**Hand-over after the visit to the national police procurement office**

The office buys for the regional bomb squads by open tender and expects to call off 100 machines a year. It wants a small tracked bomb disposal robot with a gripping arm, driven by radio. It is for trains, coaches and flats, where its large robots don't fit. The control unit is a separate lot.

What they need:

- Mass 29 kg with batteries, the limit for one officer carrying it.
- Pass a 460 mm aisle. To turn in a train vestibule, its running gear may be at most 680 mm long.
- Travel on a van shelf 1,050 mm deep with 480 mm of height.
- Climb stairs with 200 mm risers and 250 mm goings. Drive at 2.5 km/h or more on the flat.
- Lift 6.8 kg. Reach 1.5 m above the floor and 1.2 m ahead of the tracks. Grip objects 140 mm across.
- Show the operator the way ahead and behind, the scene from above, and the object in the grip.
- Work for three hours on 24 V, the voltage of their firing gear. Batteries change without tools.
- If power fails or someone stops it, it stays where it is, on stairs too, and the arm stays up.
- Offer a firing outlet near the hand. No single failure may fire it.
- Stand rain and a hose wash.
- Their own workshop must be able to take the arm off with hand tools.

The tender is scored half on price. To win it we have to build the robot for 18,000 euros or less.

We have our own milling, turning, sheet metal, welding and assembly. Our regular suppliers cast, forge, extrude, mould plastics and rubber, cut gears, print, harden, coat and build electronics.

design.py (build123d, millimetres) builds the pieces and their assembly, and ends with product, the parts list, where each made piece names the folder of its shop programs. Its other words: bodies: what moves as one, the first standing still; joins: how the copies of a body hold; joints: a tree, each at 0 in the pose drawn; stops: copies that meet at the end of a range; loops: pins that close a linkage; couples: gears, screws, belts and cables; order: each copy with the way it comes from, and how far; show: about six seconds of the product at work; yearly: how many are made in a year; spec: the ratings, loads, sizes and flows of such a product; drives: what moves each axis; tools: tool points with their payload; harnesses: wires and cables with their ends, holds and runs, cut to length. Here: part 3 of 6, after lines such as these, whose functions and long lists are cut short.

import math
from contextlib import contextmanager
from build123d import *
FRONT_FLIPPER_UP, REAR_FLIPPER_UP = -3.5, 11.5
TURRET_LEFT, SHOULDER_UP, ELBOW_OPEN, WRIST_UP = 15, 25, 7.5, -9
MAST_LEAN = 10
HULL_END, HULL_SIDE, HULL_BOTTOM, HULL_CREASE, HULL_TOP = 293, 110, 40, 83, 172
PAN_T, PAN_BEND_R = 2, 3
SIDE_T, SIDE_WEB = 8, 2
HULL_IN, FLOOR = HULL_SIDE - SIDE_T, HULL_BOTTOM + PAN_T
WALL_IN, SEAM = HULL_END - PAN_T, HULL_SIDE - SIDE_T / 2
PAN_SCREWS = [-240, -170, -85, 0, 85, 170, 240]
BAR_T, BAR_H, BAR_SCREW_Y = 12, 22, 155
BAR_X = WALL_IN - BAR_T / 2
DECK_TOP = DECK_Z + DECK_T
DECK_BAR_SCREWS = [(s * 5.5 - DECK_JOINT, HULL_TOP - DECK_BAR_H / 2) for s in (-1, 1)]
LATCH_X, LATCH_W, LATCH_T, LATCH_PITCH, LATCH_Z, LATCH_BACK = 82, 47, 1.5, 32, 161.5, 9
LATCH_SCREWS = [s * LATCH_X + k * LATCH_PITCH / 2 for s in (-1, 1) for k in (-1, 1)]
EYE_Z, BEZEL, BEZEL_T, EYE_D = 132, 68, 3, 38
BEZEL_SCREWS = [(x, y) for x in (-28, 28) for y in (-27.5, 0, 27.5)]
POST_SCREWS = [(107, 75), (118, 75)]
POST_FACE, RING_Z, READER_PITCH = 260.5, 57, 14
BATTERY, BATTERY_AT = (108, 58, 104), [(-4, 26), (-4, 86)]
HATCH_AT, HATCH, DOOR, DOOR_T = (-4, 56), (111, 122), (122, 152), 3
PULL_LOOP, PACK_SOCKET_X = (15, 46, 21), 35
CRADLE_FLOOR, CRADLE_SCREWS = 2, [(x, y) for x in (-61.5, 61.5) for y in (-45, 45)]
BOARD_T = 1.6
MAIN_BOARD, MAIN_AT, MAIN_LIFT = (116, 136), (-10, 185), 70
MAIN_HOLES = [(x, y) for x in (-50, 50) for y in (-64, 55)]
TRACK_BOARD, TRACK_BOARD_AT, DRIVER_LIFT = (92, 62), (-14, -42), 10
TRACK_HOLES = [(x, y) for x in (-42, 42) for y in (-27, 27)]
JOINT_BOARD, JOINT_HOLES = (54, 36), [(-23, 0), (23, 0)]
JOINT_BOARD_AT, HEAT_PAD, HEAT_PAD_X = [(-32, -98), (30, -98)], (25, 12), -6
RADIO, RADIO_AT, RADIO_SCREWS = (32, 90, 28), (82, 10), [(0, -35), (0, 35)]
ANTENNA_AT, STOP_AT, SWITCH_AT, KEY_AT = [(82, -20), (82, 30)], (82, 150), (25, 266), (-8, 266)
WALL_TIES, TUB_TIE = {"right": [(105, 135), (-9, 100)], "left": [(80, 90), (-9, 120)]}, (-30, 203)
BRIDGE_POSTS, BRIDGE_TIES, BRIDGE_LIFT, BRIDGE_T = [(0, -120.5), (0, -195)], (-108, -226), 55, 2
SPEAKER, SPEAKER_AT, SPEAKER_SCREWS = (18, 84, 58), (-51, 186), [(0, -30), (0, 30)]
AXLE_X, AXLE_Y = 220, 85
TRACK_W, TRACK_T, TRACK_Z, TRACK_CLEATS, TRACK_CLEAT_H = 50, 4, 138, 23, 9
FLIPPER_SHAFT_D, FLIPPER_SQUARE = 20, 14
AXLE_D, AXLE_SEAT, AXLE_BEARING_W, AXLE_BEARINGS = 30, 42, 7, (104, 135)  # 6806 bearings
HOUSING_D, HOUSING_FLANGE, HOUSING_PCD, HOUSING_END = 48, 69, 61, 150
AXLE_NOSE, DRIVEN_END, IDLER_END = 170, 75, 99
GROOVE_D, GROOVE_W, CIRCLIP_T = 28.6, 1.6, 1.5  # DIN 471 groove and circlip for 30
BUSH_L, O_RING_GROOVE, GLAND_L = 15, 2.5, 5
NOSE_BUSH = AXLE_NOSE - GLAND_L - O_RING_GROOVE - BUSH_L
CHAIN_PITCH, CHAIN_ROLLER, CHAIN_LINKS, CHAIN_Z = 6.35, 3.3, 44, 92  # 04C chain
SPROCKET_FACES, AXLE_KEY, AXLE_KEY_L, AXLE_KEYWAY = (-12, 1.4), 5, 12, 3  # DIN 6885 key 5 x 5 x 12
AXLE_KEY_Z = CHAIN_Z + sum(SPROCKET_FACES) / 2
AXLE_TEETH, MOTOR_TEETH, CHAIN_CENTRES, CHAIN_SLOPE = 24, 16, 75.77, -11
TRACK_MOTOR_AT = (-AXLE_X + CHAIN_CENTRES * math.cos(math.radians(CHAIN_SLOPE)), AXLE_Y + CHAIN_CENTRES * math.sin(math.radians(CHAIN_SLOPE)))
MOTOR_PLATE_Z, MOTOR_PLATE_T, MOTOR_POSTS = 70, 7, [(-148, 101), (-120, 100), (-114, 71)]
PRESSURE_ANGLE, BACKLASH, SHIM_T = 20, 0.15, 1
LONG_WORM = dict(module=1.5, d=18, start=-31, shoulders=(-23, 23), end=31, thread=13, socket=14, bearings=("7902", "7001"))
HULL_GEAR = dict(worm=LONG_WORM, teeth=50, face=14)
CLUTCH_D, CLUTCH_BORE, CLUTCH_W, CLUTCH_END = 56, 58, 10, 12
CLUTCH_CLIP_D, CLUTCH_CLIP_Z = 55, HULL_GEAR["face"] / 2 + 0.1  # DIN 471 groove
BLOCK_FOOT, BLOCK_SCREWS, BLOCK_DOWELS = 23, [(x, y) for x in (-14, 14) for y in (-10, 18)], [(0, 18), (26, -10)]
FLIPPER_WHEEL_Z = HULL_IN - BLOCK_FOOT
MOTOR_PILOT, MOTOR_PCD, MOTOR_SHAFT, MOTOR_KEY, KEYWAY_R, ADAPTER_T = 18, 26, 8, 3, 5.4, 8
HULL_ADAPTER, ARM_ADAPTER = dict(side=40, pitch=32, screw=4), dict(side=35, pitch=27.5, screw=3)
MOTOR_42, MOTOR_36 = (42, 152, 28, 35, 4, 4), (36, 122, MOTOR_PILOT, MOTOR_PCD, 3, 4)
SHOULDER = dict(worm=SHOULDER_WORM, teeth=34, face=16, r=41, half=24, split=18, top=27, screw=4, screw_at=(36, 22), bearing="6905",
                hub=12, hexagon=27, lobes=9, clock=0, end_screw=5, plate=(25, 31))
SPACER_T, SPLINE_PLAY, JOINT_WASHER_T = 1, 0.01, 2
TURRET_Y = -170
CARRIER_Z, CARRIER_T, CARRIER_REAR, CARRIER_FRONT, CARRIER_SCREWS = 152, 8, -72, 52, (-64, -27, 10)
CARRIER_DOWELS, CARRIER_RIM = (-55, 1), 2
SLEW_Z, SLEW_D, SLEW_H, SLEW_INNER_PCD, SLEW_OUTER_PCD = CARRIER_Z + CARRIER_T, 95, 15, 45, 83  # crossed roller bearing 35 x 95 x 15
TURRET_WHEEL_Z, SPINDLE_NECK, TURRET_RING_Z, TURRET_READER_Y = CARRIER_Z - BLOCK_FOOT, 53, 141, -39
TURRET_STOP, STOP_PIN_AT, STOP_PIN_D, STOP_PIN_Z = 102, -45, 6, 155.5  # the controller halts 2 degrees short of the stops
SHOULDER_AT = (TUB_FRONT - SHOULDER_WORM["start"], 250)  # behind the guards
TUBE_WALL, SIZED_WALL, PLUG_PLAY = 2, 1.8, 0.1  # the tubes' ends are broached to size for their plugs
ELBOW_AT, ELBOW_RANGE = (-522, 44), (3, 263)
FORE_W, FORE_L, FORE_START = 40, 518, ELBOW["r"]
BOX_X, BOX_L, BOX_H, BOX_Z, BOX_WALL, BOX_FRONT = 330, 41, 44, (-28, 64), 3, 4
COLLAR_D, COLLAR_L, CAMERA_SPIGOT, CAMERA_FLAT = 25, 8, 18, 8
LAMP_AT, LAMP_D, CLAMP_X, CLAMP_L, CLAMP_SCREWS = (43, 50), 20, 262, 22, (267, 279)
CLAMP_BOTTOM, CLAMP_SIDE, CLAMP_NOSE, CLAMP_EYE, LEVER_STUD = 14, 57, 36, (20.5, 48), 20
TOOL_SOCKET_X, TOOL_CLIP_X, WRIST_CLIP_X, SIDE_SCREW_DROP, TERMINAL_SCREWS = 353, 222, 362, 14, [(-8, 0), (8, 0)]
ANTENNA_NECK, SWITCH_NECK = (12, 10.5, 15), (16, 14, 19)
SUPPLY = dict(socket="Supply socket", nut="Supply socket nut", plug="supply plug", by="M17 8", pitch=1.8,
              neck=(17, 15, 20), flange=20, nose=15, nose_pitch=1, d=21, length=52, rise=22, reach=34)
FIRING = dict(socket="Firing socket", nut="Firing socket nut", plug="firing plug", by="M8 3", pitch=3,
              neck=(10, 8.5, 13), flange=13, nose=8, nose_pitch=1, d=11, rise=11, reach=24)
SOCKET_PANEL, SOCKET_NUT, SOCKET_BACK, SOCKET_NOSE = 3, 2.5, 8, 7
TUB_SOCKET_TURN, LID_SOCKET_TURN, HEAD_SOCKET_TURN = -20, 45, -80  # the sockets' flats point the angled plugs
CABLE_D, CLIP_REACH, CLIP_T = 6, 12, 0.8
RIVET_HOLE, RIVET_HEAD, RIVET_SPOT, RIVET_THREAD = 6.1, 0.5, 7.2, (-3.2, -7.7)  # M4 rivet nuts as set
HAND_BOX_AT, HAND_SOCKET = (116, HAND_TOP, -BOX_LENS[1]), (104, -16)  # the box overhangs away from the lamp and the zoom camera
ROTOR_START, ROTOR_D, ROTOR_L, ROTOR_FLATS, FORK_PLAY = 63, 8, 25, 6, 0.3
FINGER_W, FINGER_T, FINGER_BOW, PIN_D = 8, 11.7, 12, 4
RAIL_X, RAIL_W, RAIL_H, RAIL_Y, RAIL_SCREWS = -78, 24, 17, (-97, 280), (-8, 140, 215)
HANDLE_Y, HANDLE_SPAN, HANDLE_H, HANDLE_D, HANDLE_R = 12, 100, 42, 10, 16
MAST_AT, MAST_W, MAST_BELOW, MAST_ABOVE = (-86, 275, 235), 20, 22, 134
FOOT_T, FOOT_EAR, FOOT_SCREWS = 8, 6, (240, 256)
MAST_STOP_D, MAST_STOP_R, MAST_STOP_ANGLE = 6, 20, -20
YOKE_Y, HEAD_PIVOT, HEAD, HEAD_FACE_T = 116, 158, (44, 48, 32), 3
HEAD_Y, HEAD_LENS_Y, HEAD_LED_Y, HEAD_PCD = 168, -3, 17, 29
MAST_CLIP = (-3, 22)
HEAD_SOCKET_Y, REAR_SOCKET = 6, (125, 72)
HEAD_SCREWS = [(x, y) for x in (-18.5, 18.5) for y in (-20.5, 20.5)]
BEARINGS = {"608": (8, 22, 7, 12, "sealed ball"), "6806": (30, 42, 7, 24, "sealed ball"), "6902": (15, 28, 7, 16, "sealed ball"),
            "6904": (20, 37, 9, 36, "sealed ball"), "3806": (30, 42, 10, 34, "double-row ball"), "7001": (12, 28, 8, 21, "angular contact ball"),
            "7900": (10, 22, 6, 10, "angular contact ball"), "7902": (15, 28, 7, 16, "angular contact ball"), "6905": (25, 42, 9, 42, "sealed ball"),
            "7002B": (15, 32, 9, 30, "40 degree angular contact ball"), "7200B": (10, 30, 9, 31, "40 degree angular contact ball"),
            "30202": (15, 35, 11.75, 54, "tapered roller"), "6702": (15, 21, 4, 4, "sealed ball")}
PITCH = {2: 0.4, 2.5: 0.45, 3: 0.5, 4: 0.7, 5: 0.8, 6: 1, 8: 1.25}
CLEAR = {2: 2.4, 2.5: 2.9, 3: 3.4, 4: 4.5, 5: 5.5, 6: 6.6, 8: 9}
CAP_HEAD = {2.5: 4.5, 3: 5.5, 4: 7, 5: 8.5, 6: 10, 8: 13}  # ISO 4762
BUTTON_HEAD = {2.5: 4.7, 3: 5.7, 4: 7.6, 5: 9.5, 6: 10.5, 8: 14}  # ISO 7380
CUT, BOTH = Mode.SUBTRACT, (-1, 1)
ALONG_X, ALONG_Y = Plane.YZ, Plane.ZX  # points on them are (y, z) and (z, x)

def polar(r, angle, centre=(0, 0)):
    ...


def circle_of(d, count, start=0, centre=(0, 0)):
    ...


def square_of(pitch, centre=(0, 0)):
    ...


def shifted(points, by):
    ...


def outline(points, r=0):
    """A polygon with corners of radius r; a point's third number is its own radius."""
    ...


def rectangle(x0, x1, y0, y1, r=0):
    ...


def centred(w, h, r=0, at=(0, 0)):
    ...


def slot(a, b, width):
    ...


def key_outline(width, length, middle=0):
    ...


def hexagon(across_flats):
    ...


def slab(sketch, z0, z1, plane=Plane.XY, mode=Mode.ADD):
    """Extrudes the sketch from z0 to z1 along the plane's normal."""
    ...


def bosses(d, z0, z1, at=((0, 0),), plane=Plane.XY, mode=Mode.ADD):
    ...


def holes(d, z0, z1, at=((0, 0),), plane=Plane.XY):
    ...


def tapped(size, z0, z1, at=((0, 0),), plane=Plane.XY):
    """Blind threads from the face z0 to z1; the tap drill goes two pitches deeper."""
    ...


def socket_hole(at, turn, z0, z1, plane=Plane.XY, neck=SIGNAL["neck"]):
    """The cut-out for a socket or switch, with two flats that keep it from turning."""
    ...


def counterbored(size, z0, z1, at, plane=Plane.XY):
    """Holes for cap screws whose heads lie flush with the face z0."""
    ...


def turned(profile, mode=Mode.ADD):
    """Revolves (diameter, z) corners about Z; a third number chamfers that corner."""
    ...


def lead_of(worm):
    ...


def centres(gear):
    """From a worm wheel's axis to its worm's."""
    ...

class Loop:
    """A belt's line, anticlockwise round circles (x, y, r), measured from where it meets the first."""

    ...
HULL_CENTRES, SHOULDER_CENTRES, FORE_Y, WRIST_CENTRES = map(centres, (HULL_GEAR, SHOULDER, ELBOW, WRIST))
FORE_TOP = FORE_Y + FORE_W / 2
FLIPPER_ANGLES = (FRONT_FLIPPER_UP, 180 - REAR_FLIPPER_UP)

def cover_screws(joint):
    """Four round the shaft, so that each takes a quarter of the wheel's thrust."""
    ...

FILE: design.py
# ======== Rail, handle and mast


def make_deck_rail():
    handle = [(0, HANDLE_Y), (0, HANDLE_Y + HANDLE_SPAN)]
    with BuildPart() as rail:
        slab(rectangle(-RAIL_W / 2, RAIL_W / 2, *RAIL_Y, 1.5), 0, RAIL_H)
        for y0, y1 in ((-80, -17), (21, 103), (149, 206)):
            slab(rectangle(-9.5, 9.5, y0, y1, 7), 0, RAIL_H - 3, mode=CUT)
        counterbored(5, RAIL_H, 0, [(0, y) for y in RAIL_SCREWS])
        counterbored(5, 0, RAIL_H, handle)
        holes(5, 0, RAIL_H, [(0, y) for y in FOOT_SCREWS])
        tapped(5, RAIL_Y[0], RAIL_Y[0] + 11.5, [(RAIL_H / 2 + 1, 0)], ALONG_Y)  # for accessories
    return rail.part


def make_handle():
    with BuildPart() as handle:
        with BuildLine(ALONG_X):
            FilletPolyline((0, 0), (0, HANDLE_H), (HANDLE_SPAN, HANDLE_H), (HANDLE_SPAN, 0), radius=HANDLE_R)
        with BuildSketch():
            Circle(HANDLE_D / 2)
        sweep()
        tapped(5, 0, 10, [(0, 0), (0, HANDLE_SPAN)])
    return handle.part


def make_handle_ferrule():
    with BuildPart() as ferrule:
        turned([(CLEAR[5], 0), (15, 0, 0.3), (15, 13, 1), (HANDLE_D + 0.2, 13), (HANDLE_D + 0.2, 1.5), (CLEAR[5], 1.5)])
    return ferrule.part


def make_mast_foot():
    """The mast's pivot is the origin."""
    base, ear = DECK_TOP + RAIL_H - MAST_AT[2], MAST_W / 2 + 1
    with BuildPart() as foot:
        slab(outline([(10, base), (42, base), (42, base + FOOT_T), (14, 15, 12), (-18, 6, 11)]), ear, ear + FOOT_EAR)
        slab(rectangle(10, 42, base, base + FOOT_T), -16, ear)
        holes(8.2, ear, ear + FOOT_EAR)
        holes(MAST_STOP_D - 0.02, ear, ear + FOOT_EAR, [polar(MAST_STOP_R, MAST_STOP_ANGLE)])
        holes(CLEAR[5], base + FOOT_T, base, [(MAST_AT[0] - RAIL_X, MAST_AT[1] - y) for y in FOOT_SCREWS], ALONG_Y)
    return foot.part


def make_mast():
    with BuildPart() as mast:
        slab(centred(MAST_W, MAST_W), -MAST_BELOW, MAST_ABOVE, ALONG_Y)
        holes(8, -MAST_W / 2, MAST_W / 2)
        holes(5, -MAST_W / 2, MAST_W / 2, [(0, YOKE_Y + 8)])
        tapped(4, -MAST_W / 2, 8 - MAST_W / 2, [MAST_CLIP])
    return mast.part


def make_mast_yoke():
    cheek, floor = HEAD[0] / 2, MAST_ABOVE + 6
    half = [(YOKE_Y, 14), (MAST_ABOVE + 1, 14, 4.5), (MAST_ABOVE + 1, cheek + 4, 2), (HEAD_PIVOT + 8, cheek + 4), (HEAD_PIVOT + 8, cheek), (floor, cheek, 3.5)]
    with BuildPart() as yoke:
        slab(outline(half + [(p[0], -p[1], *p[2:]) for p in half[::-1]]), -12, 12, ALONG_X)
        slab(rectangle(YOKE_Y, MAST_ABOVE, -MAST_W / 2, MAST_W / 2), -12, 12, ALONG_X, CUT)
        for z in (3.2 - MAST_W / 2, MAST_W / 2 - 3.2):
            slab(slot((YOKE_Y, z), (MAST_ABOVE, z), 6.4), -12, 12, ALONG_X, CUT)  # corner reliefs
        holes(CLEAR[5], 0, 14, [(0, YOKE_Y + 8)])
        holes(CLEAR[4], -cheek - 4, cheek + 4, [(0, HEAD_PIVOT)])
    return yoke.part


def make_mast_head():
    """The mast camera's case: it looks along Z, and its open front is z = 0."""
    w, h, deep = HEAD
    with BuildPart() as head:
        slab(centred(w, h, 3), -deep, 0)
        slab(centred(w - 8, h - 5, 10), 3 - deep, 0, mode=CUT)
        tapped(2.5, 0, -6, HEAD_SCREWS)
        holes(4, -w / 2, w / 2, [(HEAD_PIVOT - HEAD_Y, -deep / 2)], ALONG_X)
        socket_hole((0, HEAD_SOCKET_Y), HEAD_SOCKET_TURN, -deep, 3 - deep)
    return head.part


def make_mast_face():
    with BuildPart() as face:
        slab(centred(*HEAD[:2], 3), 0, HEAD_FACE_T)
        holes(22.4, 0, HEAD_FACE_T, [(0, HEAD_LENS_Y)])
        slab(slot((-12.5, HEAD_LED_Y), (12.5, HEAD_LED_Y), 5.6), 0, HEAD_FACE_T, mode=CUT)
        holes(CLEAR[2.5], 0, HEAD_FACE_T, HEAD_SCREWS + circle_of(HEAD_PCD, 3, 30, (0, HEAD_LENS_Y)))
    return face.part


# ======== Boards


def board(size, screws):
    with BuildPart() as laminate:
        slab(centred(*size, 3), 0, BOARD_T)
        holes(3.2, 0, BOARD_T, screws)
    return laminate.part


def make_main_board():
    return board(MAIN_BOARD, MAIN_HOLES)


def make_track_driver():
    return board(TRACK_BOARD, TRACK_HOLES)


def make_joint_driver():
    return board(JOINT_BOARD, JOINT_HOLES)


def make_claw_driver():
    return board(JOINT_BOARD, JOINT_HOLES)


# ======== Bought parts


def make_ring(bore, outside, width):
    """Bushes, spacers, washers and seals."""
    with BuildPart() as ring:
        bosses(outside, 0, width)
        if bore:
            holes(bore, 0, width)
    return ring.part


def raceway(number, play=0):
    bore, outside, width = BEARINGS[number][:3]
    race = bore + 0.32 * (outside - bore) + play
    return [(race, 0), (race, width / 2 - 1.5), (race + 3, width / 2), (race, width / 2 + 1.5), (race, width)]


def make_outer_ring(number):
    outside, width = BEARINGS[number][1:3]
    with BuildPart() as ring:
        turned([(outside, 0, 0.3), (outside, width, 0.3), *raceway(number, 0.1)[::-1]])
    return ring.part


def make_inner_ring(number):
    bore, _, width = BEARINGS[number][:3]
    with BuildPart() as ring:
        turned([(bore, 0, 0.3), *raceway(number), (bore, width, 0.3)])
    return ring.part


def make_cap_screw(d, length):
    with BuildPart() as screw:
        turned([(0, -length), (d, -length, 0.12 * d), (d, 0), (CAP_HEAD[d], 0), (CAP_HEAD[d], d, 0.1 * d), (0, d)])
        slab(hexagon(0.8 * d), 0.45 * d, d, mode=CUT)
    return screw.part


def make_button_screw(d, length):
    head, high = BUTTON_HEAD[d], 0.55 * d
    with BuildPart() as screw:
        with BuildSketch(Plane.XZ):
            with BuildLine():
                Polyline((0.22 * head, high), (0, high), (0, -length), (0.38 * d, -length), (d / 2, 0.12 * d - length), (d / 2, 0), (head / 2, 0), (head / 2, 0.15 * high))
                RadiusArc((head / 2, 0.15 * high), (0.22 * head, high), -0.6 * head)
            make_face()
        revolve(axis=Axis.Z)
        slab(hexagon(0.6 * d), 0.35 * high, high, mode=CUT)
    return screw.part


def make_set_screw(d, length):
    with BuildPart() as screw:
        turned([(0, -length), (d, -length, 0.2 * d), (d, 0), (0, 0)])
        slab(hexagon(d / 2), -2, 0, mode=CUT)
    return screw.part


def make_shoulder_screw():
    with BuildPart() as screw:
        turned([(0, -20), (3, -20, 0.3), (3, -16), (PIN_D - 0.04, -16), (PIN_D - 0.04, 0), (7, 0), (7, 3, 0.4), (0, 3)])
        slab(hexagon(2), 1, 3, mode=CUT)
    return screw.part


def make_thumb_screw():
    with BuildPart() as screw:
        turned([(0, -10), (5, -10, 0.5), (5, 0), (10, 0), (10, 3), (16, 3, 0.5), (16, 8, 0.8), (0, 8)])
    return screw.part


def make_hexagon_nut(d, across_flats, high):
    """Nuts and standoffs."""
    with BuildPart() as nut:
        slab(hexagon(across_flats), 0, high)
        holes(d, 0, high)
    return nut.part


def make_lock_nut():
    with BuildPart() as nut:
        slab(hexagon(8), 0, 4.7)
        turned([(0, 0), (8, 0), (9.3, 0.5), (9.3, 4.2), (8, 4.7), (0, 4.7)], Mode.INTERSECT)
        turned([(0, 4.7), (7.5, 4.7), (7.5, 6.2, 0.55), (0, 6.2)])
        holes(5, 0, 6.2)
    return nut.part


def make_rivet_nut():
    neck, end = RIVET_THREAD
    with BuildPart() as nut:
        turned([(4.7, RIVET_HEAD), (6.9, RIVET_HEAD), (6.9, 0), (RIVET_HOLE, 0), (RIVET_HOLE, -TUBE_WALL), (7.8, -TUBE_WALL), (7.8, -3, 0.4),
                (5.9, -3), (5.9, end, 0.4), (4, end), (4, neck), (4.7, neck)])
    return nut.part


def make_tie_mount():
    """The cable lies along X on its bridge."""
    with BuildPart() as mount:
        slab(centred(19, 19, 2), 0, 1.5)
        slab(centred(9, 5), 0, 5)
        slab(centred(4.5, 5), 1.5, 3.5, mode=CUT)
    return mount.part


def make_circlip(groove, outside, t):
    with BuildPart() as clip:
        bosses(outside, 0, t, [(-0.4 * t, 0)])
        holes(groove, 0, t)
        slab(rectangle(0, outside, -t, t), 0, t, mode=CUT)
    return clip.part


def make_tolerance_ring():
    with BuildPart() as ring:
        add(make_ring(CLUTCH_D - 0.04, CLUTCH_BORE + 0.04, CLUTCH_W))
        slab(rectangle(0, CLUTCH_BORE, -1, 1), 0, CLUTCH_W, mode=CUT)
    return ring.part


def make_shim(number):
    return make_ring(BEARINGS[number][1] - 5, BEARINGS[number][1] - 0.2, SHIM_T)


def make_dowel(d, length, extractor=0):
    with BuildPart() as dowel:
        turned([(0, 0), (d, 0, 0.1 * d), (d, length, 0.1 * d), (0, length)])
        if extractor:
            holes(extractor - PITCH[extractor], length - d, length)
    return dowel.part


def make_heat_pad(gap):
    with BuildPart() as pad:
        slab(centred(*HEAT_PAD, 1, (HEAT_PAD_X, 0)), -gap, 0.1 * gap)
    return pad.part


def make_o_ring():
    with BuildPart() as ring:
        Torus(10.9, 0.9)
    return ring.part


def make_key(width, length):
    with BuildPart() as key:
        slab(key_outline(width, length), 0, width, ALONG_X)
    return key.part


def make_gear_motor(d, length, pilot, pcd, screw, count):
    """Gearhead, motor and encoder behind the flange z = 0."""
    with BuildPart() as motor:
        turned([(0, -length), (d - 3, -length, 1), (d - 3, 10 - length), (d - 1, 10 - length), (d - 1, -0.4 * length), (d, -0.4 * length),
                (d, 0, 0.3), (pilot, 0), (pilot, 2), (0, 2)])
        holes({42: 12.1, 25: 8.1}.get(d, MOTOR_SHAFT + 0.1), -12, 2)
        holes(screw, -8, 0, circle_of(pcd, count))
    return motor.part


def make_motor_shaft(d, length, key=0, key_length=10.5):
    with BuildPart() as shaft:
        turned([(0, -12), (d, -12), (d, length, 0.4), (0, length)])
        if key:
            slab(rectangle(0, d / 2 + 0.4 * key, 0.01 - key / 2, key / 2 - 0.01), length - key_length - 1.5, length - 1.5)
    return shaft.part


def make_worm_motor_shaft(size, wall=ADAPTER_T):
    return make_motor_shaft(MOTOR_SHAFT, wall + size["socket"], MOTOR_KEY, size["socket"] - 2)

def chain_radius(teeth):
    return CHAIN_PITCH / 2 / math.sin(math.pi / teeth)


def make_sprocket(teeth, bore, hub, key, keyway, set_screw=0):
    """A roller's seat, the keyway and the set screw lie on +X."""
    r, (back, face) = chain_radius(teeth), SPROCKET_FACES
    gap = outline([(r - 1.75, -1.2, 1.3), (r + 3, -2.9), (r + 3, 2.9), (r - 1.75, 1.2, 1.3)]).face()
    with BuildPart() as sprocket:
        bosses(2 * r + 3.4, -face, face)
        slab(Sketch([Rot(0, 0, 360 * k / teeth) * gap for k in range(teeth)]), -face, face, mode=CUT)
        bosses(hub, back, 0)
        holes(bore, back, face)
        slab(rectangle(0, bore / 2 + keyway, -key / 2, key / 2), back, face, mode=CUT)
        if set_screw:
            holes(set_screw, 0, hub, [(0, -8)], ALONG_X)
    return sprocket.part


def chain_pins():
    """The chain's pins round the axle's sprocket (the origin) and the motor's (on +X)."""
    big, small = chain_radius(AXLE_TEETH), chain_radius(MOTOR_TEETH)
    loop = Loop([(0, 0, big), (CHAIN_CENTRES, 0, small)])
    first = loop.distance(0, FLIPPER_ANGLES[1] - CHAIN_SLOPE)
    return [tuple(loop.place(first + loop.length * k / CHAIN_LINKS).position)[:2] for k in range(CHAIN_LINKS)]


def make_chain():
    pins = chain_pins()
    links = [slot(a, b, 5.8).face() for a, b in zip(pins, pins[1:] + pins[:1])]
    with BuildPart() as chain:
        bosses(CHAIN_ROLLER, -3.9, 3.9, pins)
        for s in BOTH:
            slab(Sketch(links[::2]), s * 1.6, s * 2.4)
            slab(Sketch(links[1::2]), s * 2.5, s * 3.2)
    return chain.part


def make_slew_ring(bore, outside, pcd, start):
    with BuildPart() as ring:
        turned([(bore, 0, 0.5), (outside, 0, 0.5), (outside, SLEW_H, 0.5), (bore, SLEW_H, 0.5)])
        if pcd == SLEW_OUTER_PCD:
            counterbored(4, SLEW_H, 0, circle_of(pcd, 8, start))
        else:
            holes(4, 0, SLEW_H, circle_of(pcd, 8, start))
    return ring.part


def make_reader(width):
    with BuildPart() as reader:
        slab(centred(22, width, 1), 0, 14)
        counterbored(3, 14, 0, [(s * READER_PITCH / 2, 0) for s in BOTH])
    return reader.part


def make_latch():
    """Two leaves round the deck's front edge, which is the X axis."""
    drop = LATCH_Z - DECK_TOP
    with BuildPart() as latch:
        slab(centred(LATCH_W, 15, 1.5, (0, 6.5)), 0, LATCH_T)
        slab(rectangle(-30, 0, -LATCH_W / 2, LATCH_W / 2, 1.5), -LATCH_T, 0, ALONG_Y)
        for x0, x1 in ((-LATCH_W / 2, -12), (-11.5, 11.5), (12, LATCH_W / 2)):
            bosses(7, x0, x1, [(-3.6, -2.2)], ALONG_X)
        slab(slot((drop - 1, 0), (drop + 8, 0), 6), -3.5, 0, ALONG_Y)
        holes(CLEAR[4], 0, LATCH_T, [(s * LATCH_PITCH / 2, LATCH_BACK) for s in BOTH])
        for s in BOTH:
            slab(slot((drop, s * LATCH_PITCH / 2), (drop - 5, s * LATCH_PITCH / 2), CLEAR[4]), -LATCH_T, 0, ALONG_Y, CUT)
        holes(4, -8, -5, [(-2.2, 9)], ALONG_Y)
    return latch.part


def make_case(size, r, screws=()):
    """Battery and radio."""
    with BuildPart() as case:
        slab(centred(*size[:2], r), 0, size[2])
        chamfer(case.faces().sort_by(Axis.Z)[-1].edges(), 1)
        if screws:
            holes(3, 0, 8, screws)
            bosses(6.35, size[2], size[2] + 6, shifted(ANTENNA_AT, (-RADIO_AT[0], -RADIO_AT[1])))  # SMA sockets
    return case.part


def make_battery():
    """A webbing loop over its middle lifts it out; its socket lies in its top, under the door."""
    (wide, span, high), top = PULL_LOOP, BATTERY[2]
    with BuildPart() as pack:
        for inset, mode in ((0, Mode.ADD), (1, CUT)):
            half, crown = span / 2 - inset, top + high - inset
            slab(outline([(-half, top), (half, top), (half, crown, 14 - inset), (-half, crown, 14 - inset)]), -wide / 2, wide / 2, ALONG_X, mode)
        add(make_case(BATTERY, 4))
        slab(centred(16, 8.6, 1, (PACK_SOCKET_X, 0)), top - 8, top, mode=CUT)  # XT60
        bosses(4.5, top - 8, top, [(PACK_SOCKET_X + s * 3.6, 0) for s in BOTH])
    return pack.part


def make_speaker():
    w, length, high = SPEAKER
    with BuildPart() as pod:
        slab(outline([(-length / 2, 0), (length / 2, 0), (length / 2, high, 14), (-length / 2, high, 14)]), -w / 2, w / 2, ALONG_X)
        holes(3, w / 2 - 1, w / 2, circle_of(30, 12, 0, (0, 30)) + circle_of(16, 6, 0, (0, 30)), ALONG_X)
        holes(3, 0, 8, SPEAKER_SCREWS)
    return pod.part


def make_drive_camera():
    with BuildPart() as camera:
        slab(rectangle(-33, 33, -33, 6, 4), -7, 0)
        slab(centred(42, 42, 5), -24, 0)
        turned([(0, 0), (EYE_D, 0), (EYE_D, 5, 0.5), (16, 5), (14, 3), (0, 3)])
        holes(4.5, 4, 5, circle_of(27, 10))
        holes(4, -7, 0, [p for p in BEZEL_SCREWS if p[1] <= 0])
    return camera.part


def make_barrel_camera(lights=0):
    """The flat on its spigot lies toward +Y, square to the picture's lines."""
    spigot = CAMERA_SPIGOT - 0.04
    with BuildPart() as camera:
        turned([(0, -20), (spigot, -20, 1), (spigot, COLLAR_L), (26, COLLAR_L), (26, 18, 1), (20, 18), (19, 15), (10, 15), (9, 13.5), (0, 13.5)])
        slab(rectangle(-9, 9, CAMERA_FLAT, spigot), COLLAR_L / 2 - 2.1, COLLAR_L / 2 + 2.1, mode=CUT)
        if lights:
            bosses(3, 15, 16, circle_of(14.5, lights))
    return camera.part


def make_mast_camera():
    with BuildPart() as camera:
        turned([(0, -12), (18, -12), (18, -6), (34, -6), (34, 0), (22, 0), (22, 4, 0.5), (14, 4), (12, 2.5), (0, 2.5)])
        holes(2.5, -6, 0, circle_of(HEAD_PCD, 3, 30))
    return camera.part


def make_led_bar():
    with BuildPart() as bar:
        slab(slot((-12.5, 0), (12.5, 0), 5.4), 0, 2)
        bosses(4, 2, 3.2, [(5 * k - 12.5, 0) for k in range(6)])
    return bar.part


def make_lamp():
    with BuildPart() as lamp:
        turned([(0, 0), (14, 0), (LAMP_D, 6), (LAMP_D, 58), (27, 58, 1), (27, 66, 1), (22, 66), (22, 84), (24, 84), (24, 100), (21, 102),
                (21, 134, 1), (16, 134), (15, 132), (0, 132)])
    return lamp.part


def make_panel_part(thread, below, above, flats=0):
    """A part that stands on a panel: its thread below z = 0, and (diameter, z) corners above."""
    with BuildPart() as part:
        turned([(0, -below), (thread, -below, 0.4), (thread, 0), *above, (0, above[-1][1])])
        for s in BOTH if flats else ():
            slab(rectangle(-thread, thread, s * flats / 2, s * thread), -below, 0, mode=CUT)
    return part.part


def make_switch(below, above):
    return make_panel_part(SWITCH_NECK[0], below, above, SWITCH_NECK[1])


def make_panel_nut(neck):
    return make_hexagon_nut(neck[0], neck[2], SOCKET_NUT)


def make_panel_socket(size):
    """It is wired first, then put through the panel from behind; its nut goes on at z = 0."""
    (d, flats, _), nose = size["neck"], size["nose"]
    with BuildPart() as socket:
        turned([(0, -SOCKET_BACK), (d, -SOCKET_BACK, 0.4), (d, SOCKET_NUT), (nose, SOCKET_NUT), (nose, SOCKET_NOSE), (0, SOCKET_NOSE)])
        slab(centred(d + 1, flats), -SOCKET_BACK, SOCKET_NOSE, mode=Mode.INTERSECT)
        bosses(size["flange"], -SOCKET_PANEL - 1.5, -SOCKET_PANEL)
    return socket.part


def make_straight_plug(size):
    d, nose, length = size["d"], size["nose"], size["length"]
    with BuildPart() as plug:
        turned([(nose, 0), (d, 0, 0.5), (d, 16), (d - 3, 17), (d - 3, length - 14), (10, length), (0, length), (0, 5), (nose, 5)])
    return plug.part


def make_angled_plug(size):
    """The cable leaves along X."""
    d, rise, reach = size["d"], size["rise"], size["reach"]
    with BuildPart() as plug:
        turned([(0, 0), (d, 0, 0.5), (d, rise + d / 2, 0.8), (0, rise + d / 2)])
        bosses(d - 2, 0, reach - 8, [(0, rise)], ALONG_X)
        bosses(d / 2 + 2.5, reach - 8, reach, [(0, rise)], ALONG_X)
        holes(size["nose"], 0, 5)
    return plug.part


def make_slip_ring():
    with BuildPart() as stator:
        turned([(0, -12), (12.5, -12), (12.5, 0), (27, 0), (27, 2), (12.5, 2), (12.5, 8), (8.1, 8), (8.1, -10), (0, -10)])
        holes(CLEAR[3], 0, 2, [(0, s * 10) for s in BOTH])
    return stator.part


def make_slip_ring_rotor():
    with BuildPart() as rotor:
        bosses(ROTOR_D, 0, ROTOR_L)
        for s in BOTH:
            slab(rectangle(s * ROTOR_FLATS / 2, s * ROTOR_D, -ROTOR_D, ROTOR_D), ROTOR_L - 3.5, ROTOR_L, mode=CUT)
    return rotor.part


def make_tool_terminal():
    with BuildPart() as terminal:
        slab(rectangle(-14, 14, -6, 6, 2), 0, 10)
        bosses(8, 6, 14, [(5, -7), (5, 7)], ALONG_Y)
        holes(CLEAR[4], 0, 10, TERMINAL_SCREWS)
    return terminal.part


def make_cable_clip():
    """A P-clip: its screw is the Z axis, and the cable runs along X."""
    r = CABLE_D / 2 + CLIP_T
    with BuildPart() as clip:
        slab(outline([(-5, -5, 4), (5, -5, 4), (5, CLIP_REACH), (-5, CLIP_REACH)]), 0, 2 * CLIP_T)
        bosses(2 * r, -5, 5, [(CLIP_REACH, r + 0.05)], ALONG_X)
        holes(CABLE_D, -5, 5, [(CLIP_REACH, r + 0.05)], ALONG_X)
        holes(CLEAR[4], 0, 2 * CLIP_T)
    return clip.part


def make_clamp_lever():
    """Its handle lies along X."""
    with BuildPart() as lever:
        turned([(0, -LEVER_STUD), (5, -LEVER_STUD, 0.5), (5, 0), (11, 0), (11, 7, 1), (0, 7)])
        slab(outline([(0, -4.5), (30, -3, 2.5), (30, 3, 2.5), (0, 4.5)]), 3, 6)
    return lever.part


def make_lanyard_ring():
    """The ring hangs toward -X from the eye of its stud."""
    with BuildPart() as ring:
        turned([(0, -8), (4, -8, 0.4), (4, 0), (10, 0), (10, 24, 1.5), (0, 24)])
        with Locations(Pos(0, 0, 19) * Rot(0, 55, 0) * Pos(-12, 0)):
            Torus(12, 1.5)
    return ring.part


def make_star_knob():
    with BuildPart() as knob:
        with BuildSketch(Plane.XY.offset(16)) as star:
            Circle(20)
            with PolarLocations(23, 5):
                Circle(9, mode=CUT)
            fillet(star.vertices(), 3)
        extrude(amount=13)
        chamfer(knob.faces().filter_by(Axis.Z).edges(), 1.5)
        turned([(0, -25), (8, -25, 0.7), (8, 0), (15, 0), (15, 12), (22, 16), (0, 16)])
    return knob.part


# ======== Frames of the links

OVER = Rot(180, 0, 0)
SIDE = Plane((0, 0, 0), x_dir=(0, -1, 0), z_dir=(-1, 0, 0)).location
HALVES = {"right": SIDE, "left": Rot(0, 0, 180) * SIDE}  # the hull's inside is the same when turned end for end
OUTWARD = {"right": Location(), "left": OVER}
FLIPPERS = {end: SIDE * Pos(x, AXLE_Y) * Rot(0, 0, angle) for end, x, angle in zip(("front", "rear"), (AXLE_X, -AXLE_X), FLIPPER_ANGLES)}
TUB_CONNECTORS = {"right": SUPPLY, "left": FIRING}
FLIPPER_END, DRIVEN_AT = {"right": "front", "left": "rear"}, {"right": "rear", "left": "front"}
CARRIER = Pos(0, TURRET_Y) * Rot(0, 0, -90)
TURRET = CARRIER * Rot(0, 0, TURRET_LEFT)
ARM_PLANE = TURRET * Rot(90, 0, 0)
UPPER = ARM_PLANE * Pos(*SHOULDER_AT) * Rot(0, 0, -SHOULDER_UP)
FORE = UPPER * Pos(*ELBOW_AT) * Rot(0, 0, ELBOW_OPEN)
WRIST_CASE = FORE * Pos(FORE_L, FORE_Y - WRIST_CENTRES)
HAND = WRIST_CASE * Rot(0, 0, WRIST_UP)
PALM = HAND * Rot(-90, 0, 0)
SPINDLE = PALM * ALONG_X.location
FINGERS = {"left": PALM, "right": PALM * OVER}
FORE_BOX, CLAW_BOX = FORE * Pos(BOX_X, FORE_TOP), HAND * Pos(*HAND_BOX_AT)
MAST_FOOT = Pos(*MAST_AT) * SIDE
MAST = MAST_FOOT * Rot(0, 0, -MAST_LEAN)
MAST_HEAD = MAST * Pos(HEAD[2] / 2, HEAD_Y) * Rot(0, 90, 0)
ON_X, ON_Y = ALONG_X.location, ALONG_Y.location
X, Y, Z = Vector(1, 0, 0), Vector(0, 1, 0), Vector(0, 0, 1)
WORLD = Location()


def point(frame, *xyz):
    return [round(v, 3) for v in (frame * Pos(*xyz)).position]


def way(frame, vector=Z):
    return [round(v, 6) for v in (frame * Pos(vector)).position - frame.position]


# ======== Copies, in the order in which they go together
# Screws, but for those set by hand, take medium thread locker, which also seals the tapped holes that go through.
# Housings, gear covers, tube ends, camera boxes, the mast's face, the intercom, the sockets and the screw heads in side plates and decks are bedded in flange sealant.

PLACES, BODIES, JOINS, JOINTS, COUPLES, LOOPS, STOPS, DRIVES, ORDER = {}, {"hull": []}, [], [], [], [], [], [], []
OPEN_GROUPS, NAMED = [ORDER], {}


def copy(piece, place, body="hull", **joins):
    """A new copy of the piece; press=, glue= and so on name the copy that it is joined to."""
    PLACES.setdefault(piece, []).append(place)
    name = f"{piece}-{len(PLACES[piece])}"
    BODIES.setdefault(body, []).append(name)
    JOINS.extend([name, other, kind] for kind, other in joins.items() if other)
    return name


def put(copies, comes_from, travel=250, **how):
    OPEN_GROUPS[-1].append({"put": copies, **({"from": comes_from, "travel": travel} if OPEN_GROUPS[-1] and comes_from else {}), **how})


def fit(piece, place, body="hull", side=Z, travel=120, **joins):
    """Puts one copy on, from that side of its own frame."""
    name = copy(piece, place, body, **joins)
    put([name], way(place, side), travel)
    return name


def screws(piece, frame, points, z, body="hull", side=1, travel=60):
    """Screws or washers that seat at z, and come from that side of the frame."""
    names = [copy(piece, frame * Pos(x, y, z) * (WORLD if side > 0 else OVER), body) for x, y in points]
    put(names, way(frame, Z * side), travel)
    return names


@contextmanager
def group(name, comes_from, **how):
    """What is fitted inside is built aside first, and then put on as one."""
    OPEN_GROUPS.append([])
    yield
    steps = OPEN_GROUPS.pop()
    OPEN_GROUPS[-1].append({"group": name, "steps": steps})
    put(["@" + name], comes_from, **how)


def hinge(name, on, frame, travel=None, axis=Z, moves=None, **more):
    JOINTS.append({"name": name, "type": "hinge", "on": on, "moves": moves or name, "at": point(frame, 0, 0), "axis": way(frame, axis),
                   **({"range": travel} if travel else {}), **more})


def drive(joint, rated, peak, speed, brake=False):
    DRIVES.append({"joint": joint, "by": NAMED[joint], "rated": rated, "peak": peak, "speed": speed, "brake": brake})


def bearing(number, place, outer_body, inner_body, seat=None, shaft=None, side=Z):
    rings = [copy(f"Bearing {number} outer ring", place, outer_body, press=seat), copy(f"Bearing {number} inner ring", place, inner_body, press=shaft)]
    put(rings, way(place, side))
    return rings


def motor(joint, piece, place, shaft_place, body, shaft_body, side=-Z, **how):
    NAMED[joint] = [copy(piece, place, body), copy(piece + " shaft", shaft_place, shaft_body)]
    put(NAMED[joint], way(place, side), **how)


def rivet_nuts(tube, frame, points, z, body):
    JOINS.extend([nut, tube, "stake"] for nut in screws("Rivet nut", frame, points, z, body, travel=20))


def dowels(size, frame, points, z, body, into, side=1, kind="Dowel"):
    """Dowels that are pressed in from that side, until their outer ends lie at z."""
    pins = screws(f"{kind} {size}", frame, points, z - side * int(size.split("x")[1]), body, side)
    JOINS.extend([pin, other, "press"] for pin in pins for other in into)


def worm_place(case, wheel, gear):
    """The worm in that case, turned so that it meshes with the wheel as that stands."""
    x, y, _ = way(case.inverse() * wheel, X)
    turn = gear["teeth"] * (math.degrees(math.atan2(y, x)) - 90) % 360
    return case * Pos(0, centres(gear)) * ON_X * Rot(0, 0, turn + 180)


def fit_far_bearing(joint, size, worm, body):
    return bearing(size["bearings"][1], worm * Pos(0, 0, size["shoulders"][1]), body, joint + " worm", side=-Z)[1]


def fit_worm(joint, piece, size, place, body, far, aside=None):
    """The worm is screwed in past the wheel, into its far bearing; one with a collar there passes the wheel aside first.

    The shim is peeled until 0.02 to 0.05 of end play is left.
    """
    spins, near, length = joint + " worm", size["bearings"][0], size["end"] - size["start"] + 10
    screwed, seat = dict(lead=round(lead_of(size), 3), at=point(place, 0, 0)), place * Pos(0, 0, size["start"] + SHIM_T)
    NAMED[spins] = copy(piece, place, spins, press=far)
    if aside:
        put([NAMED[spins]], None, path=[way(place, Z * (size["shoulders"][1] - size["end"] - 1)), aside, way(place, Z * -length)], **screwed)
        bearing(near, seat, body, spins, shaft=NAMED[spins], side=-Z)
    else:
        with group(spins, way(place, -Z), travel=length, **screwed):
            put([NAMED[spins]], None)
            bearing(near, seat, body, spins, shaft=NAMED[spins], side=-Z)
    fit(f"Shim {near}", place * Pos(0, 0, size["start"]), body, -Z)
    hinge(spins, body, place)


def mesh(joint, wheel, ratio):
    COUPLES.append({"follows": joint + " worm", "drive": joint, "ratio": ratio, "between": [NAMED[joint + " worm"], wheel]})


def fit_worm_motor(joint, piece, adapter, sizes, face, worm, body):
    """Motor and adapter as one, on the case's face; Z points into the case."""
    flange = face * Pos(0, 0, -ADAPTER_T)
    with group(joint + " motor", way(face, -Z)):
        fit(adapter, flange, body)
        motor(joint, piece, flange, Location(flange.position, worm.orientation), body, joint + " worm")
        screws("Cap screw M3x10", face, circle_of(MOTOR_PCD, 4), -3, body)
    screws({3: "Cap screw M3x14", 4: "Cap screw M4x16"}[sizes["screw"]], flange, square_of(sizes["pitch"]), 0, body, -1)


def fit_worm_block(joint, piece, case, wheel, comes_from):
    worm = worm_place(case, wheel, HULL_GEAR)
    with group(joint + " drive", comes_from):
        block = fit("Worm block", case)
        fit_worm(joint, "Long worm", LONG_WORM, worm, "hull", fit_far_bearing(joint, LONG_WORM, worm, "hull"))
        fit_worm_motor(joint, piece, "Hull motor adapter", HULL_ADAPTER, case * Pos(LONG_WORM["start"], HULL_CENTRES) * ON_X, worm, "hull")
    return block


def fit_slipping_wheel(place, body, hub, side):
    """A tolerance ring in the hub's groove slips under a blow; the wheel stays between the shoulder and a circlip."""
    ring = fit("Tolerance ring", place * Pos(0, 0, -CLUTCH_W / 2), body, Z * side, press=hub)
    wheel = fit("Hull worm wheel", place, body, Z * side, press=ring)
    JOINS.extend([clip, hub, "snap"] for clip in screws("Clutch circlip", place, [(0, 0)], side * CLUTCH_CLIP_Z, body, side))
    return wheel


def fit_joint_gear(joint, sizes, pieces, case, wheel, body, turning):
    """Case, wheel, shaft, cover and worm of a pitch joint."""
    number, hub, spacer, worm = sizes["bearing"], sizes["hub"], pieces[1] + " spacer", worm_place(case, wheel, sizes)
    seat = fit(pieces[0], case, body)
    far = fit_far_bearing(joint, sizes["worm"], worm, body)
    inner = [bearing(number, case * Pos(0, 0, -hub - BEARINGS[number][2]), body, turning, seat)[1]]
    fit(spacer, wheel * Pos(0, 0, -hub), turning)
    toothed = fit(pieces[1], wheel, turning)
    shaft = fit(pieces[2], wheel, turning)
    fit(spacer, wheel * Pos(0, 0, hub - SPACER_T), turning)
    with group(joint + " cover", way(case)):
        seat = fit(pieces[3], case, body)
        inner.append(bearing(number, case * Pos(0, 0, hub), body, turning, seat, side=-Z)[1])
    JOINS.extend([ring, shaft, "press"] for ring in inner)
    screws({3: "Cap screw M3x6", 4: "Cap screw M4x8"}[sizes["screw"]], case, cover_screws(sizes), sizes["half"] - sizes["screw"], body)
    fit_worm(joint, pieces[4], sizes["worm"], worm, body, far, way(case, Y * 5) if sizes is SHOULDER else None)
    mesh(joint, toothed, sizes["teeth"])


def fit_axle(side, end):
    frame, body = FLIPPERS[end] * OUTWARD[side], f"{side} {end} wheels"
    upright, driven = Location(frame.position, HALVES[side].orientation), end == DRIVEN_AT[side]
    with group(f"{side} {end} axle", way(frame)):
        housing = fit("Axle housing", upright)
        for z, s in zip(AXLE_BEARINGS, BOTH):
            bearing("6806", frame * Pos(0, 0, z), "hull", body, housing, side=Z * s)
        fit("Axle seal", frame * Pos(0, 0, HOUSING_END - 7), press=housing)
        axle = NAMED[body] = fit("Driven axle" if driven else "Idler axle", frame, body)
        fit("Circlip", frame * Pos(0, 0, AXLE_BEARINGS[0] - CIRCLIP_T), body, -Z, snap=axle)
        if not driven:
            fit("Axle bush", frame * Pos(0, 0, IDLER_END), body, -Z, press=axle)
        fit("Axle bush", frame * Pos(0, 0, NOSE_BUSH), body, press=axle)
        fit("Shaft O-ring", frame * Pos(0, 0, NOSE_BUSH + BUSH_L + O_RING_GROOVE / 2), body)
        fit("Gland bush", frame * Pos(0, 0, AXLE_NOSE - GLAND_L), body, press=axle)  # the outer wall of the O-ring's groove
    screws("Cap screw M4x10", upright, circle_of(HOUSING_PCD, 4), HULL_SIDE + 4)
    hinge(f"{side} track" if driven else f"{side} idler", "hull", frame * Pos(0, 0, TRACK_Z), moves=body)


def fit_track_drive(side):
    half, spins, wheels = HALVES[side], f"{side} track motor", f"{side} {DRIVEN_AT[side]} wheels"
    chain = half * Pos(-AXLE_X, AXLE_Y, CHAIN_Z) * Rot(0, 0, CHAIN_SLOPE)
    x, y = max(chain_pins())
    flange = half * Pos(*TRACK_MOTOR_AT, MOTOR_PLATE_Z)
    shaft = flange * Rot(0, 0, CHAIN_SLOPE + math.degrees(math.atan2(y, x - CHAIN_CENTRES)))
    small, big = shaft * Pos(0, 0, CHAIN_Z - MOTOR_PLATE_Z), FLIPPERS[DRIVEN_AT[side]] * OUTWARD[side] * Pos(0, 0, CHAIN_Z)
    fit("Circlip", big * Pos(0, 0, SPROCKET_FACES[1]), wheels, -Z, snap=NAMED[wheels])
    fit("Axle key", big * Pos(AXLE_D / 2 - AXLE_KEYWAY, 0, AXLE_KEY_Z - CHAIN_Z), wheels, X)
    sprockets = [fit("Axle sprocket", big, wheels, -Z)]
    fit("Circlip", big * Pos(0, 0, SPROCKET_FACES[0] - CIRCLIP_T), wheels, -Z, snap=NAMED[wheels])
    screws("Motor spacer", half, MOTOR_POSTS, HULL_IN, side=-1)
    with group(spins, way(half, -Z)):
        fit("Motor plate", half * Pos(0, 0, MOTOR_PLATE_Z))
        motor(f"{side} track", "Track motor", flange, shaft, "hull", spins)
        screws("Button screw M4x12", flange, circle_of(MOTOR_42[3], 4), MOTOR_PLATE_T)
        sprockets.append(fit("Motor sprocket", small, spins))
        screws("Set screw M5x5", small * ON_X, [(0, -8)], 12.6, spins)
    screws("Cap screw M5x40", half, MOTOR_POSTS, MOTOR_PLATE_Z, side=-1)
    links = copy("Drive chain", chain)
    put([links], None, in_place="wound")  # closed by its connecting link
    hinge(spins, "hull", flange)
    COUPLES.append({"follows": spins, "drive": f"{side} track", "between": sprockets[::-1], "belt": links})


def fit_side(side):
    with group(side + " side", way(HALVES[side])):
        plate = fit(side.capitalize() + " side plate", HALVES[side] * Pos(0, 0, HULL_IN))
        for end in FLIPPERS:
            fit_axle(side, end)
        fit_track_drive(side)
        for k, (y, z) in enumerate(WALL_TIES[side], 1):
            mount = HALVES[side] * Pos(-y if side == "right" else y, z, HULL_SIDE - SIDE_WEB) * OVER
            NAMED[f"{side} tie {k}"] = {"tie": fit("Tie mount", mount, glue=plate), "at": point(mount, 0, 0, 10 if side == "right" else 8), "along": [0, 1, 0]}


def fit_flipper_shaft(side):
    end = FLIPPER_END[side]
    frame, body = FLIPPERS[end] * OUTWARD[side], end + " flippers"
    wheel = frame * Pos(0, 0, FLIPPER_WHEEL_Z)
    with group(end + " flipper shaft", way(SIDE, -Z)):
        shaft = fit("Flipper shaft", frame, body)
        fit("Encoder ring", frame * Pos(0, 0, RING_Z - 4), body, glue=shaft)
        fit("Key", frame * Pos(6.5, 0, FLIPPER_WHEEL_Z - 3), body, X)
        hub = fit("Clutch hub", wheel, body)
        screws("Set screw M5x6", wheel * ON_Y, [(-12, 0)], FLIPPER_SHAFT_D / 2 + 5.98, body)
        NAMED[body + " wheel"] = fit_slipping_wheel(wheel, body, hub, 1)
    up = FRONT_FLIPPER_UP if end == "front" else REAR_FLIPPER_UP
    hinge(body, "hull", frame, [-50 - up, 160 - up])


def fit_frame():
    fit_side("right")
    for side, half in HALVES.items():
        fit_flipper_shaft(side)
        fit("End bar", half, side=Y)
    screws("Cap screw M4x12", SIDE, [(s * BAR_X, BAR_SCREW_Y) for s in BOTH], HULL_SIDE - 4)
    fit_side("left")
    screws("Cap screw M4x12", HALVES["left"], [(s * BAR_X, BAR_SCREW_Y) for s in BOTH], HULL_SIDE - 4)
    for side, half in HALVES.items():
        joint, case = FLIPPER_END[side] + " flippers", half * Pos(AXLE_X, AXLE_Y, FLIPPER_WHEEL_Z)
        block = fit_worm_block(joint, "Flipper motor", case, FLIPPERS[FLIPPER_END[side]], [0, 0, 1])
        dowels("4x14", half, shifted(BLOCK_DOWELS, (AXLE_X, AXLE_Y + HULL_CENTRES)), HULL_SIDE, "hull", [block, side.capitalize() + " side plate-1"])
        screws("Cap screw M5x10", half, shifted(BLOCK_SCREWS, (AXLE_X, AXLE_Y + HULL_CENTRES)), HULL_SIDE - 5)
        mesh(joint, NAMED[joint + " wheel"], HULL_GEAR["teeth"])


def fit_turret_drive():
    wheel, ring = TURRET * Pos(0, 0, TURRET_WHEEL_Z), Pos(0, 0, SLEW_Z)
    with group("turret carrier", [0, 0, 1]):
        carrier = fit("Turret carrier", CARRIER * Pos(0, 0, CARRIER_Z))
        sensor, pin = CARRIER * Pos(0, TURRET_READER_Y, CARRIER_Z) * OVER, TURRET * Rot(0, 0, STOP_PIN_AT)
        fit("Turret reader", sensor)
        screws("Cap screw M3x16", sensor, [(s * READER_PITCH / 2, 0) for s in BOTH], 11)
        with group("turret wheel", [0, 0, -1]):
            spindle = fit("Turret spindle", pin, "turret")
            fit("Turret encoder ring", TURRET * Pos(0, 0, TURRET_RING_Z), "turret", glue=spindle)
            stop = fit("Stop pin", pin * ON_X * Pos(0, STOP_PIN_Z, 16.5), "turret", press=spindle)
            toothed = fit_slipping_wheel(wheel, "turret", spindle, -1)
        block = fit_worm_block("turret", "Gear motor 32", CARRIER * Pos(0, 0, TURRET_WHEEL_Z), wheel, way(CARRIER, Y))
        dowels("4x14", CARRIER, shifted(BLOCK_DOWELS, (0, HULL_CENTRES)), SLEW_Z, "hull", [block, carrier])
        screws("Cap screw M5x10", CARRIER, shifted(BLOCK_SCREWS, (0, HULL_CENTRES)), SLEW_Z - 5)
        put([copy("Turret bearing outer ring", CARRIER * ring), copy("Turret bearing inner ring", TURRET * ring, "turret")], [0, 0, 1])
        screws("Cap screw M4x18", CARRIER, circle_of(SLEW_OUTER_PCD, 8), SLEW_Z + SLEW_H - 4)
        screws("Cap screw M4x45", wheel, circle_of(SLEW_INNER_PCD, 8, 22.5), 4 - CLUTCH_END, "turret", -1)
        mesh("turret", toothed, HULL_GEAR["teeth"])
    for s, plate in zip(BOTH, ("Left side plate-1", "Right side plate-1")):
        dowels("4x20", SIDE, [(x - TURRET_Y, CARRIER_Z + CARRIER_T / 2) for x in CARRIER_DOWELS], s * HULL_SIDE, "hull", [carrier, plate], s)
        screws("Cap screw M4x12", SIDE, [(x - TURRET_Y, CARRIER_Z + CARRIER_T / 2) for x in CARRIER_SCREWS], s * (HULL_SIDE - 4), side=s)
    fit("Deck bar", WORLD)
    for s in BOTH:
        screws("Cap screw M4x12", SIDE, DECK_BAR_SCREWS, s * (HULL_SIDE - 4), side=s)
    ends = [s * TURRET_STOP - TURRET_LEFT for s in BOTH]
    hinge("turret", "hull", TURRET * ring, ends)
    STOPS.extend({"joint": "turret", "at": end, "between": [stop, carrier]} for end in ends)


def fit_floor_board(piece, at, points, standoff, lift, thickness=BOARD_T):
    points = shifted(points, at)
    screws(standoff, WORLD, points, FLOOR)
    screws("Sealing screw M3x6", WORLD, points, HULL_BOTTOM, side=-1)
    fit(piece, Pos(*at, FLOOR + lift))
    screws("Button screw M3x5", WORLD, points, FLOOR + lift + thickness)


def fit_pan():
    with group("belly pan", [0, 0, -1]):
        pan = fit("Belly pan", SIDE)
        JOINS.extend([pan, other, "glue"] for other in ("Right side plate-1", "Left side plate-1", "End bar-1", "End bar-2", "Drive camera-1", "Drive camera-2"))
        for half in HALVES.values():
            eye = half * Pos(WALL_IN, EYE_Z) * Rot(0, 90, 0)
            fit("Drive camera", eye, side=-Z)
            fit("Camera bezel", eye * Pos(0, 0, PAN_T))
            screws("Button screw M4x12", eye, [p for p in BEZEL_SCREWS if p[1] <= 0], PAN_T + BEZEL_T)
            fit("Sensor post", half, side=-X)
            screws("Sealing screw M4x10", half * ON_X, POST_SCREWS, HULL_END)
            reader = half * Pos(POST_FACE, AXLE_Y, RING_Z) * Rot(0, -90, 0)
            fit("Encoder reader", reader)
            screws("Cap screw M3x16", reader, [(s * READER_PITCH / 2, 0) for s in BOTH], 11)
        fit_socket("rear wall", SIDE * ON_X * Pos(*REAR_SOCKET, -WALL_IN - SOCKET_PANEL) * OVER, "hull", PAN_T)
        fit("Battery cradle", Pos(*HATCH_AT, FLOOR))
        screws("Sealing screw M3x10", WORLD, shifted(CRADLE_SCREWS, HATCH_AT), HULL_BOTTOM, side=-1)
        screws("Nut M3", Pos(*HATCH_AT) * Rot(0, 0, 90), [p[::-1] for p in CRADLE_SCREWS], FLOOR + 4)
        fit("Radio", Pos(*RADIO_AT, FLOOR))
        screws("Sealing screw M3x8", WORLD, shifted(RADIO_SCREWS, RADIO_AT), HULL_BOTTOM, side=-1)
        fit_floor_board("Track driver", TRACK_BOARD_AT, TRACK_HOLES, "Short standoff", DRIVER_LIFT)
        for at in JOINT_BOARD_AT:
            fit("Hull heat pad", Pos(*at, FLOOR + DRIVER_LIFT), glue=pan)
            fit_floor_board("Joint driver", at, JOINT_HOLES, "Short standoff", DRIVER_LIFT)
    screws("Button screw M4x8", WORLD, [(s * SEAM, y) for s in BOTH for y in PAN_SCREWS], HULL_BOTTOM, side=-1)
    for half in HALVES.values():
        screws("Button screw M4x12", half * ON_X, [(EYE_Z + y, x) for x, y in BEZEL_SCREWS if y > 0], HULL_END + BEZEL_T)
    screws("Button screw M4x12", SIDE * ON_X, [(LATCH_Z, z) for z in LATCH_SCREWS], -HULL_END, side=-1)
    fit_floor_board("Main board", MAIN_AT, MAIN_HOLES, "Long standoff", MAIN_LIFT)
    fit_floor_board("Loom bridge", (0, 0), BRIDGE_POSTS, "Bridge standoff", BRIDGE_LIFT, BRIDGE_T)
    for k, (y, r) in enumerate(zip(BRIDGE_TIES, (4.5, 2)), 1):
        NAMED[f"bridge tie {k}"] = {"tie": "Loom bridge-1", "at": [0, y, FLOOR + BRIDGE_LIFT + BRIDGE_T + r], "along": [0, 1, 0]}


def fit_belt(piece, cord, place, body):
    ply = copy(cord, place, body)
    belt = copy(piece, place, body, overmould=ply)
    for name in (ply, belt):
        put([name], None, in_place="wound")
    return belt
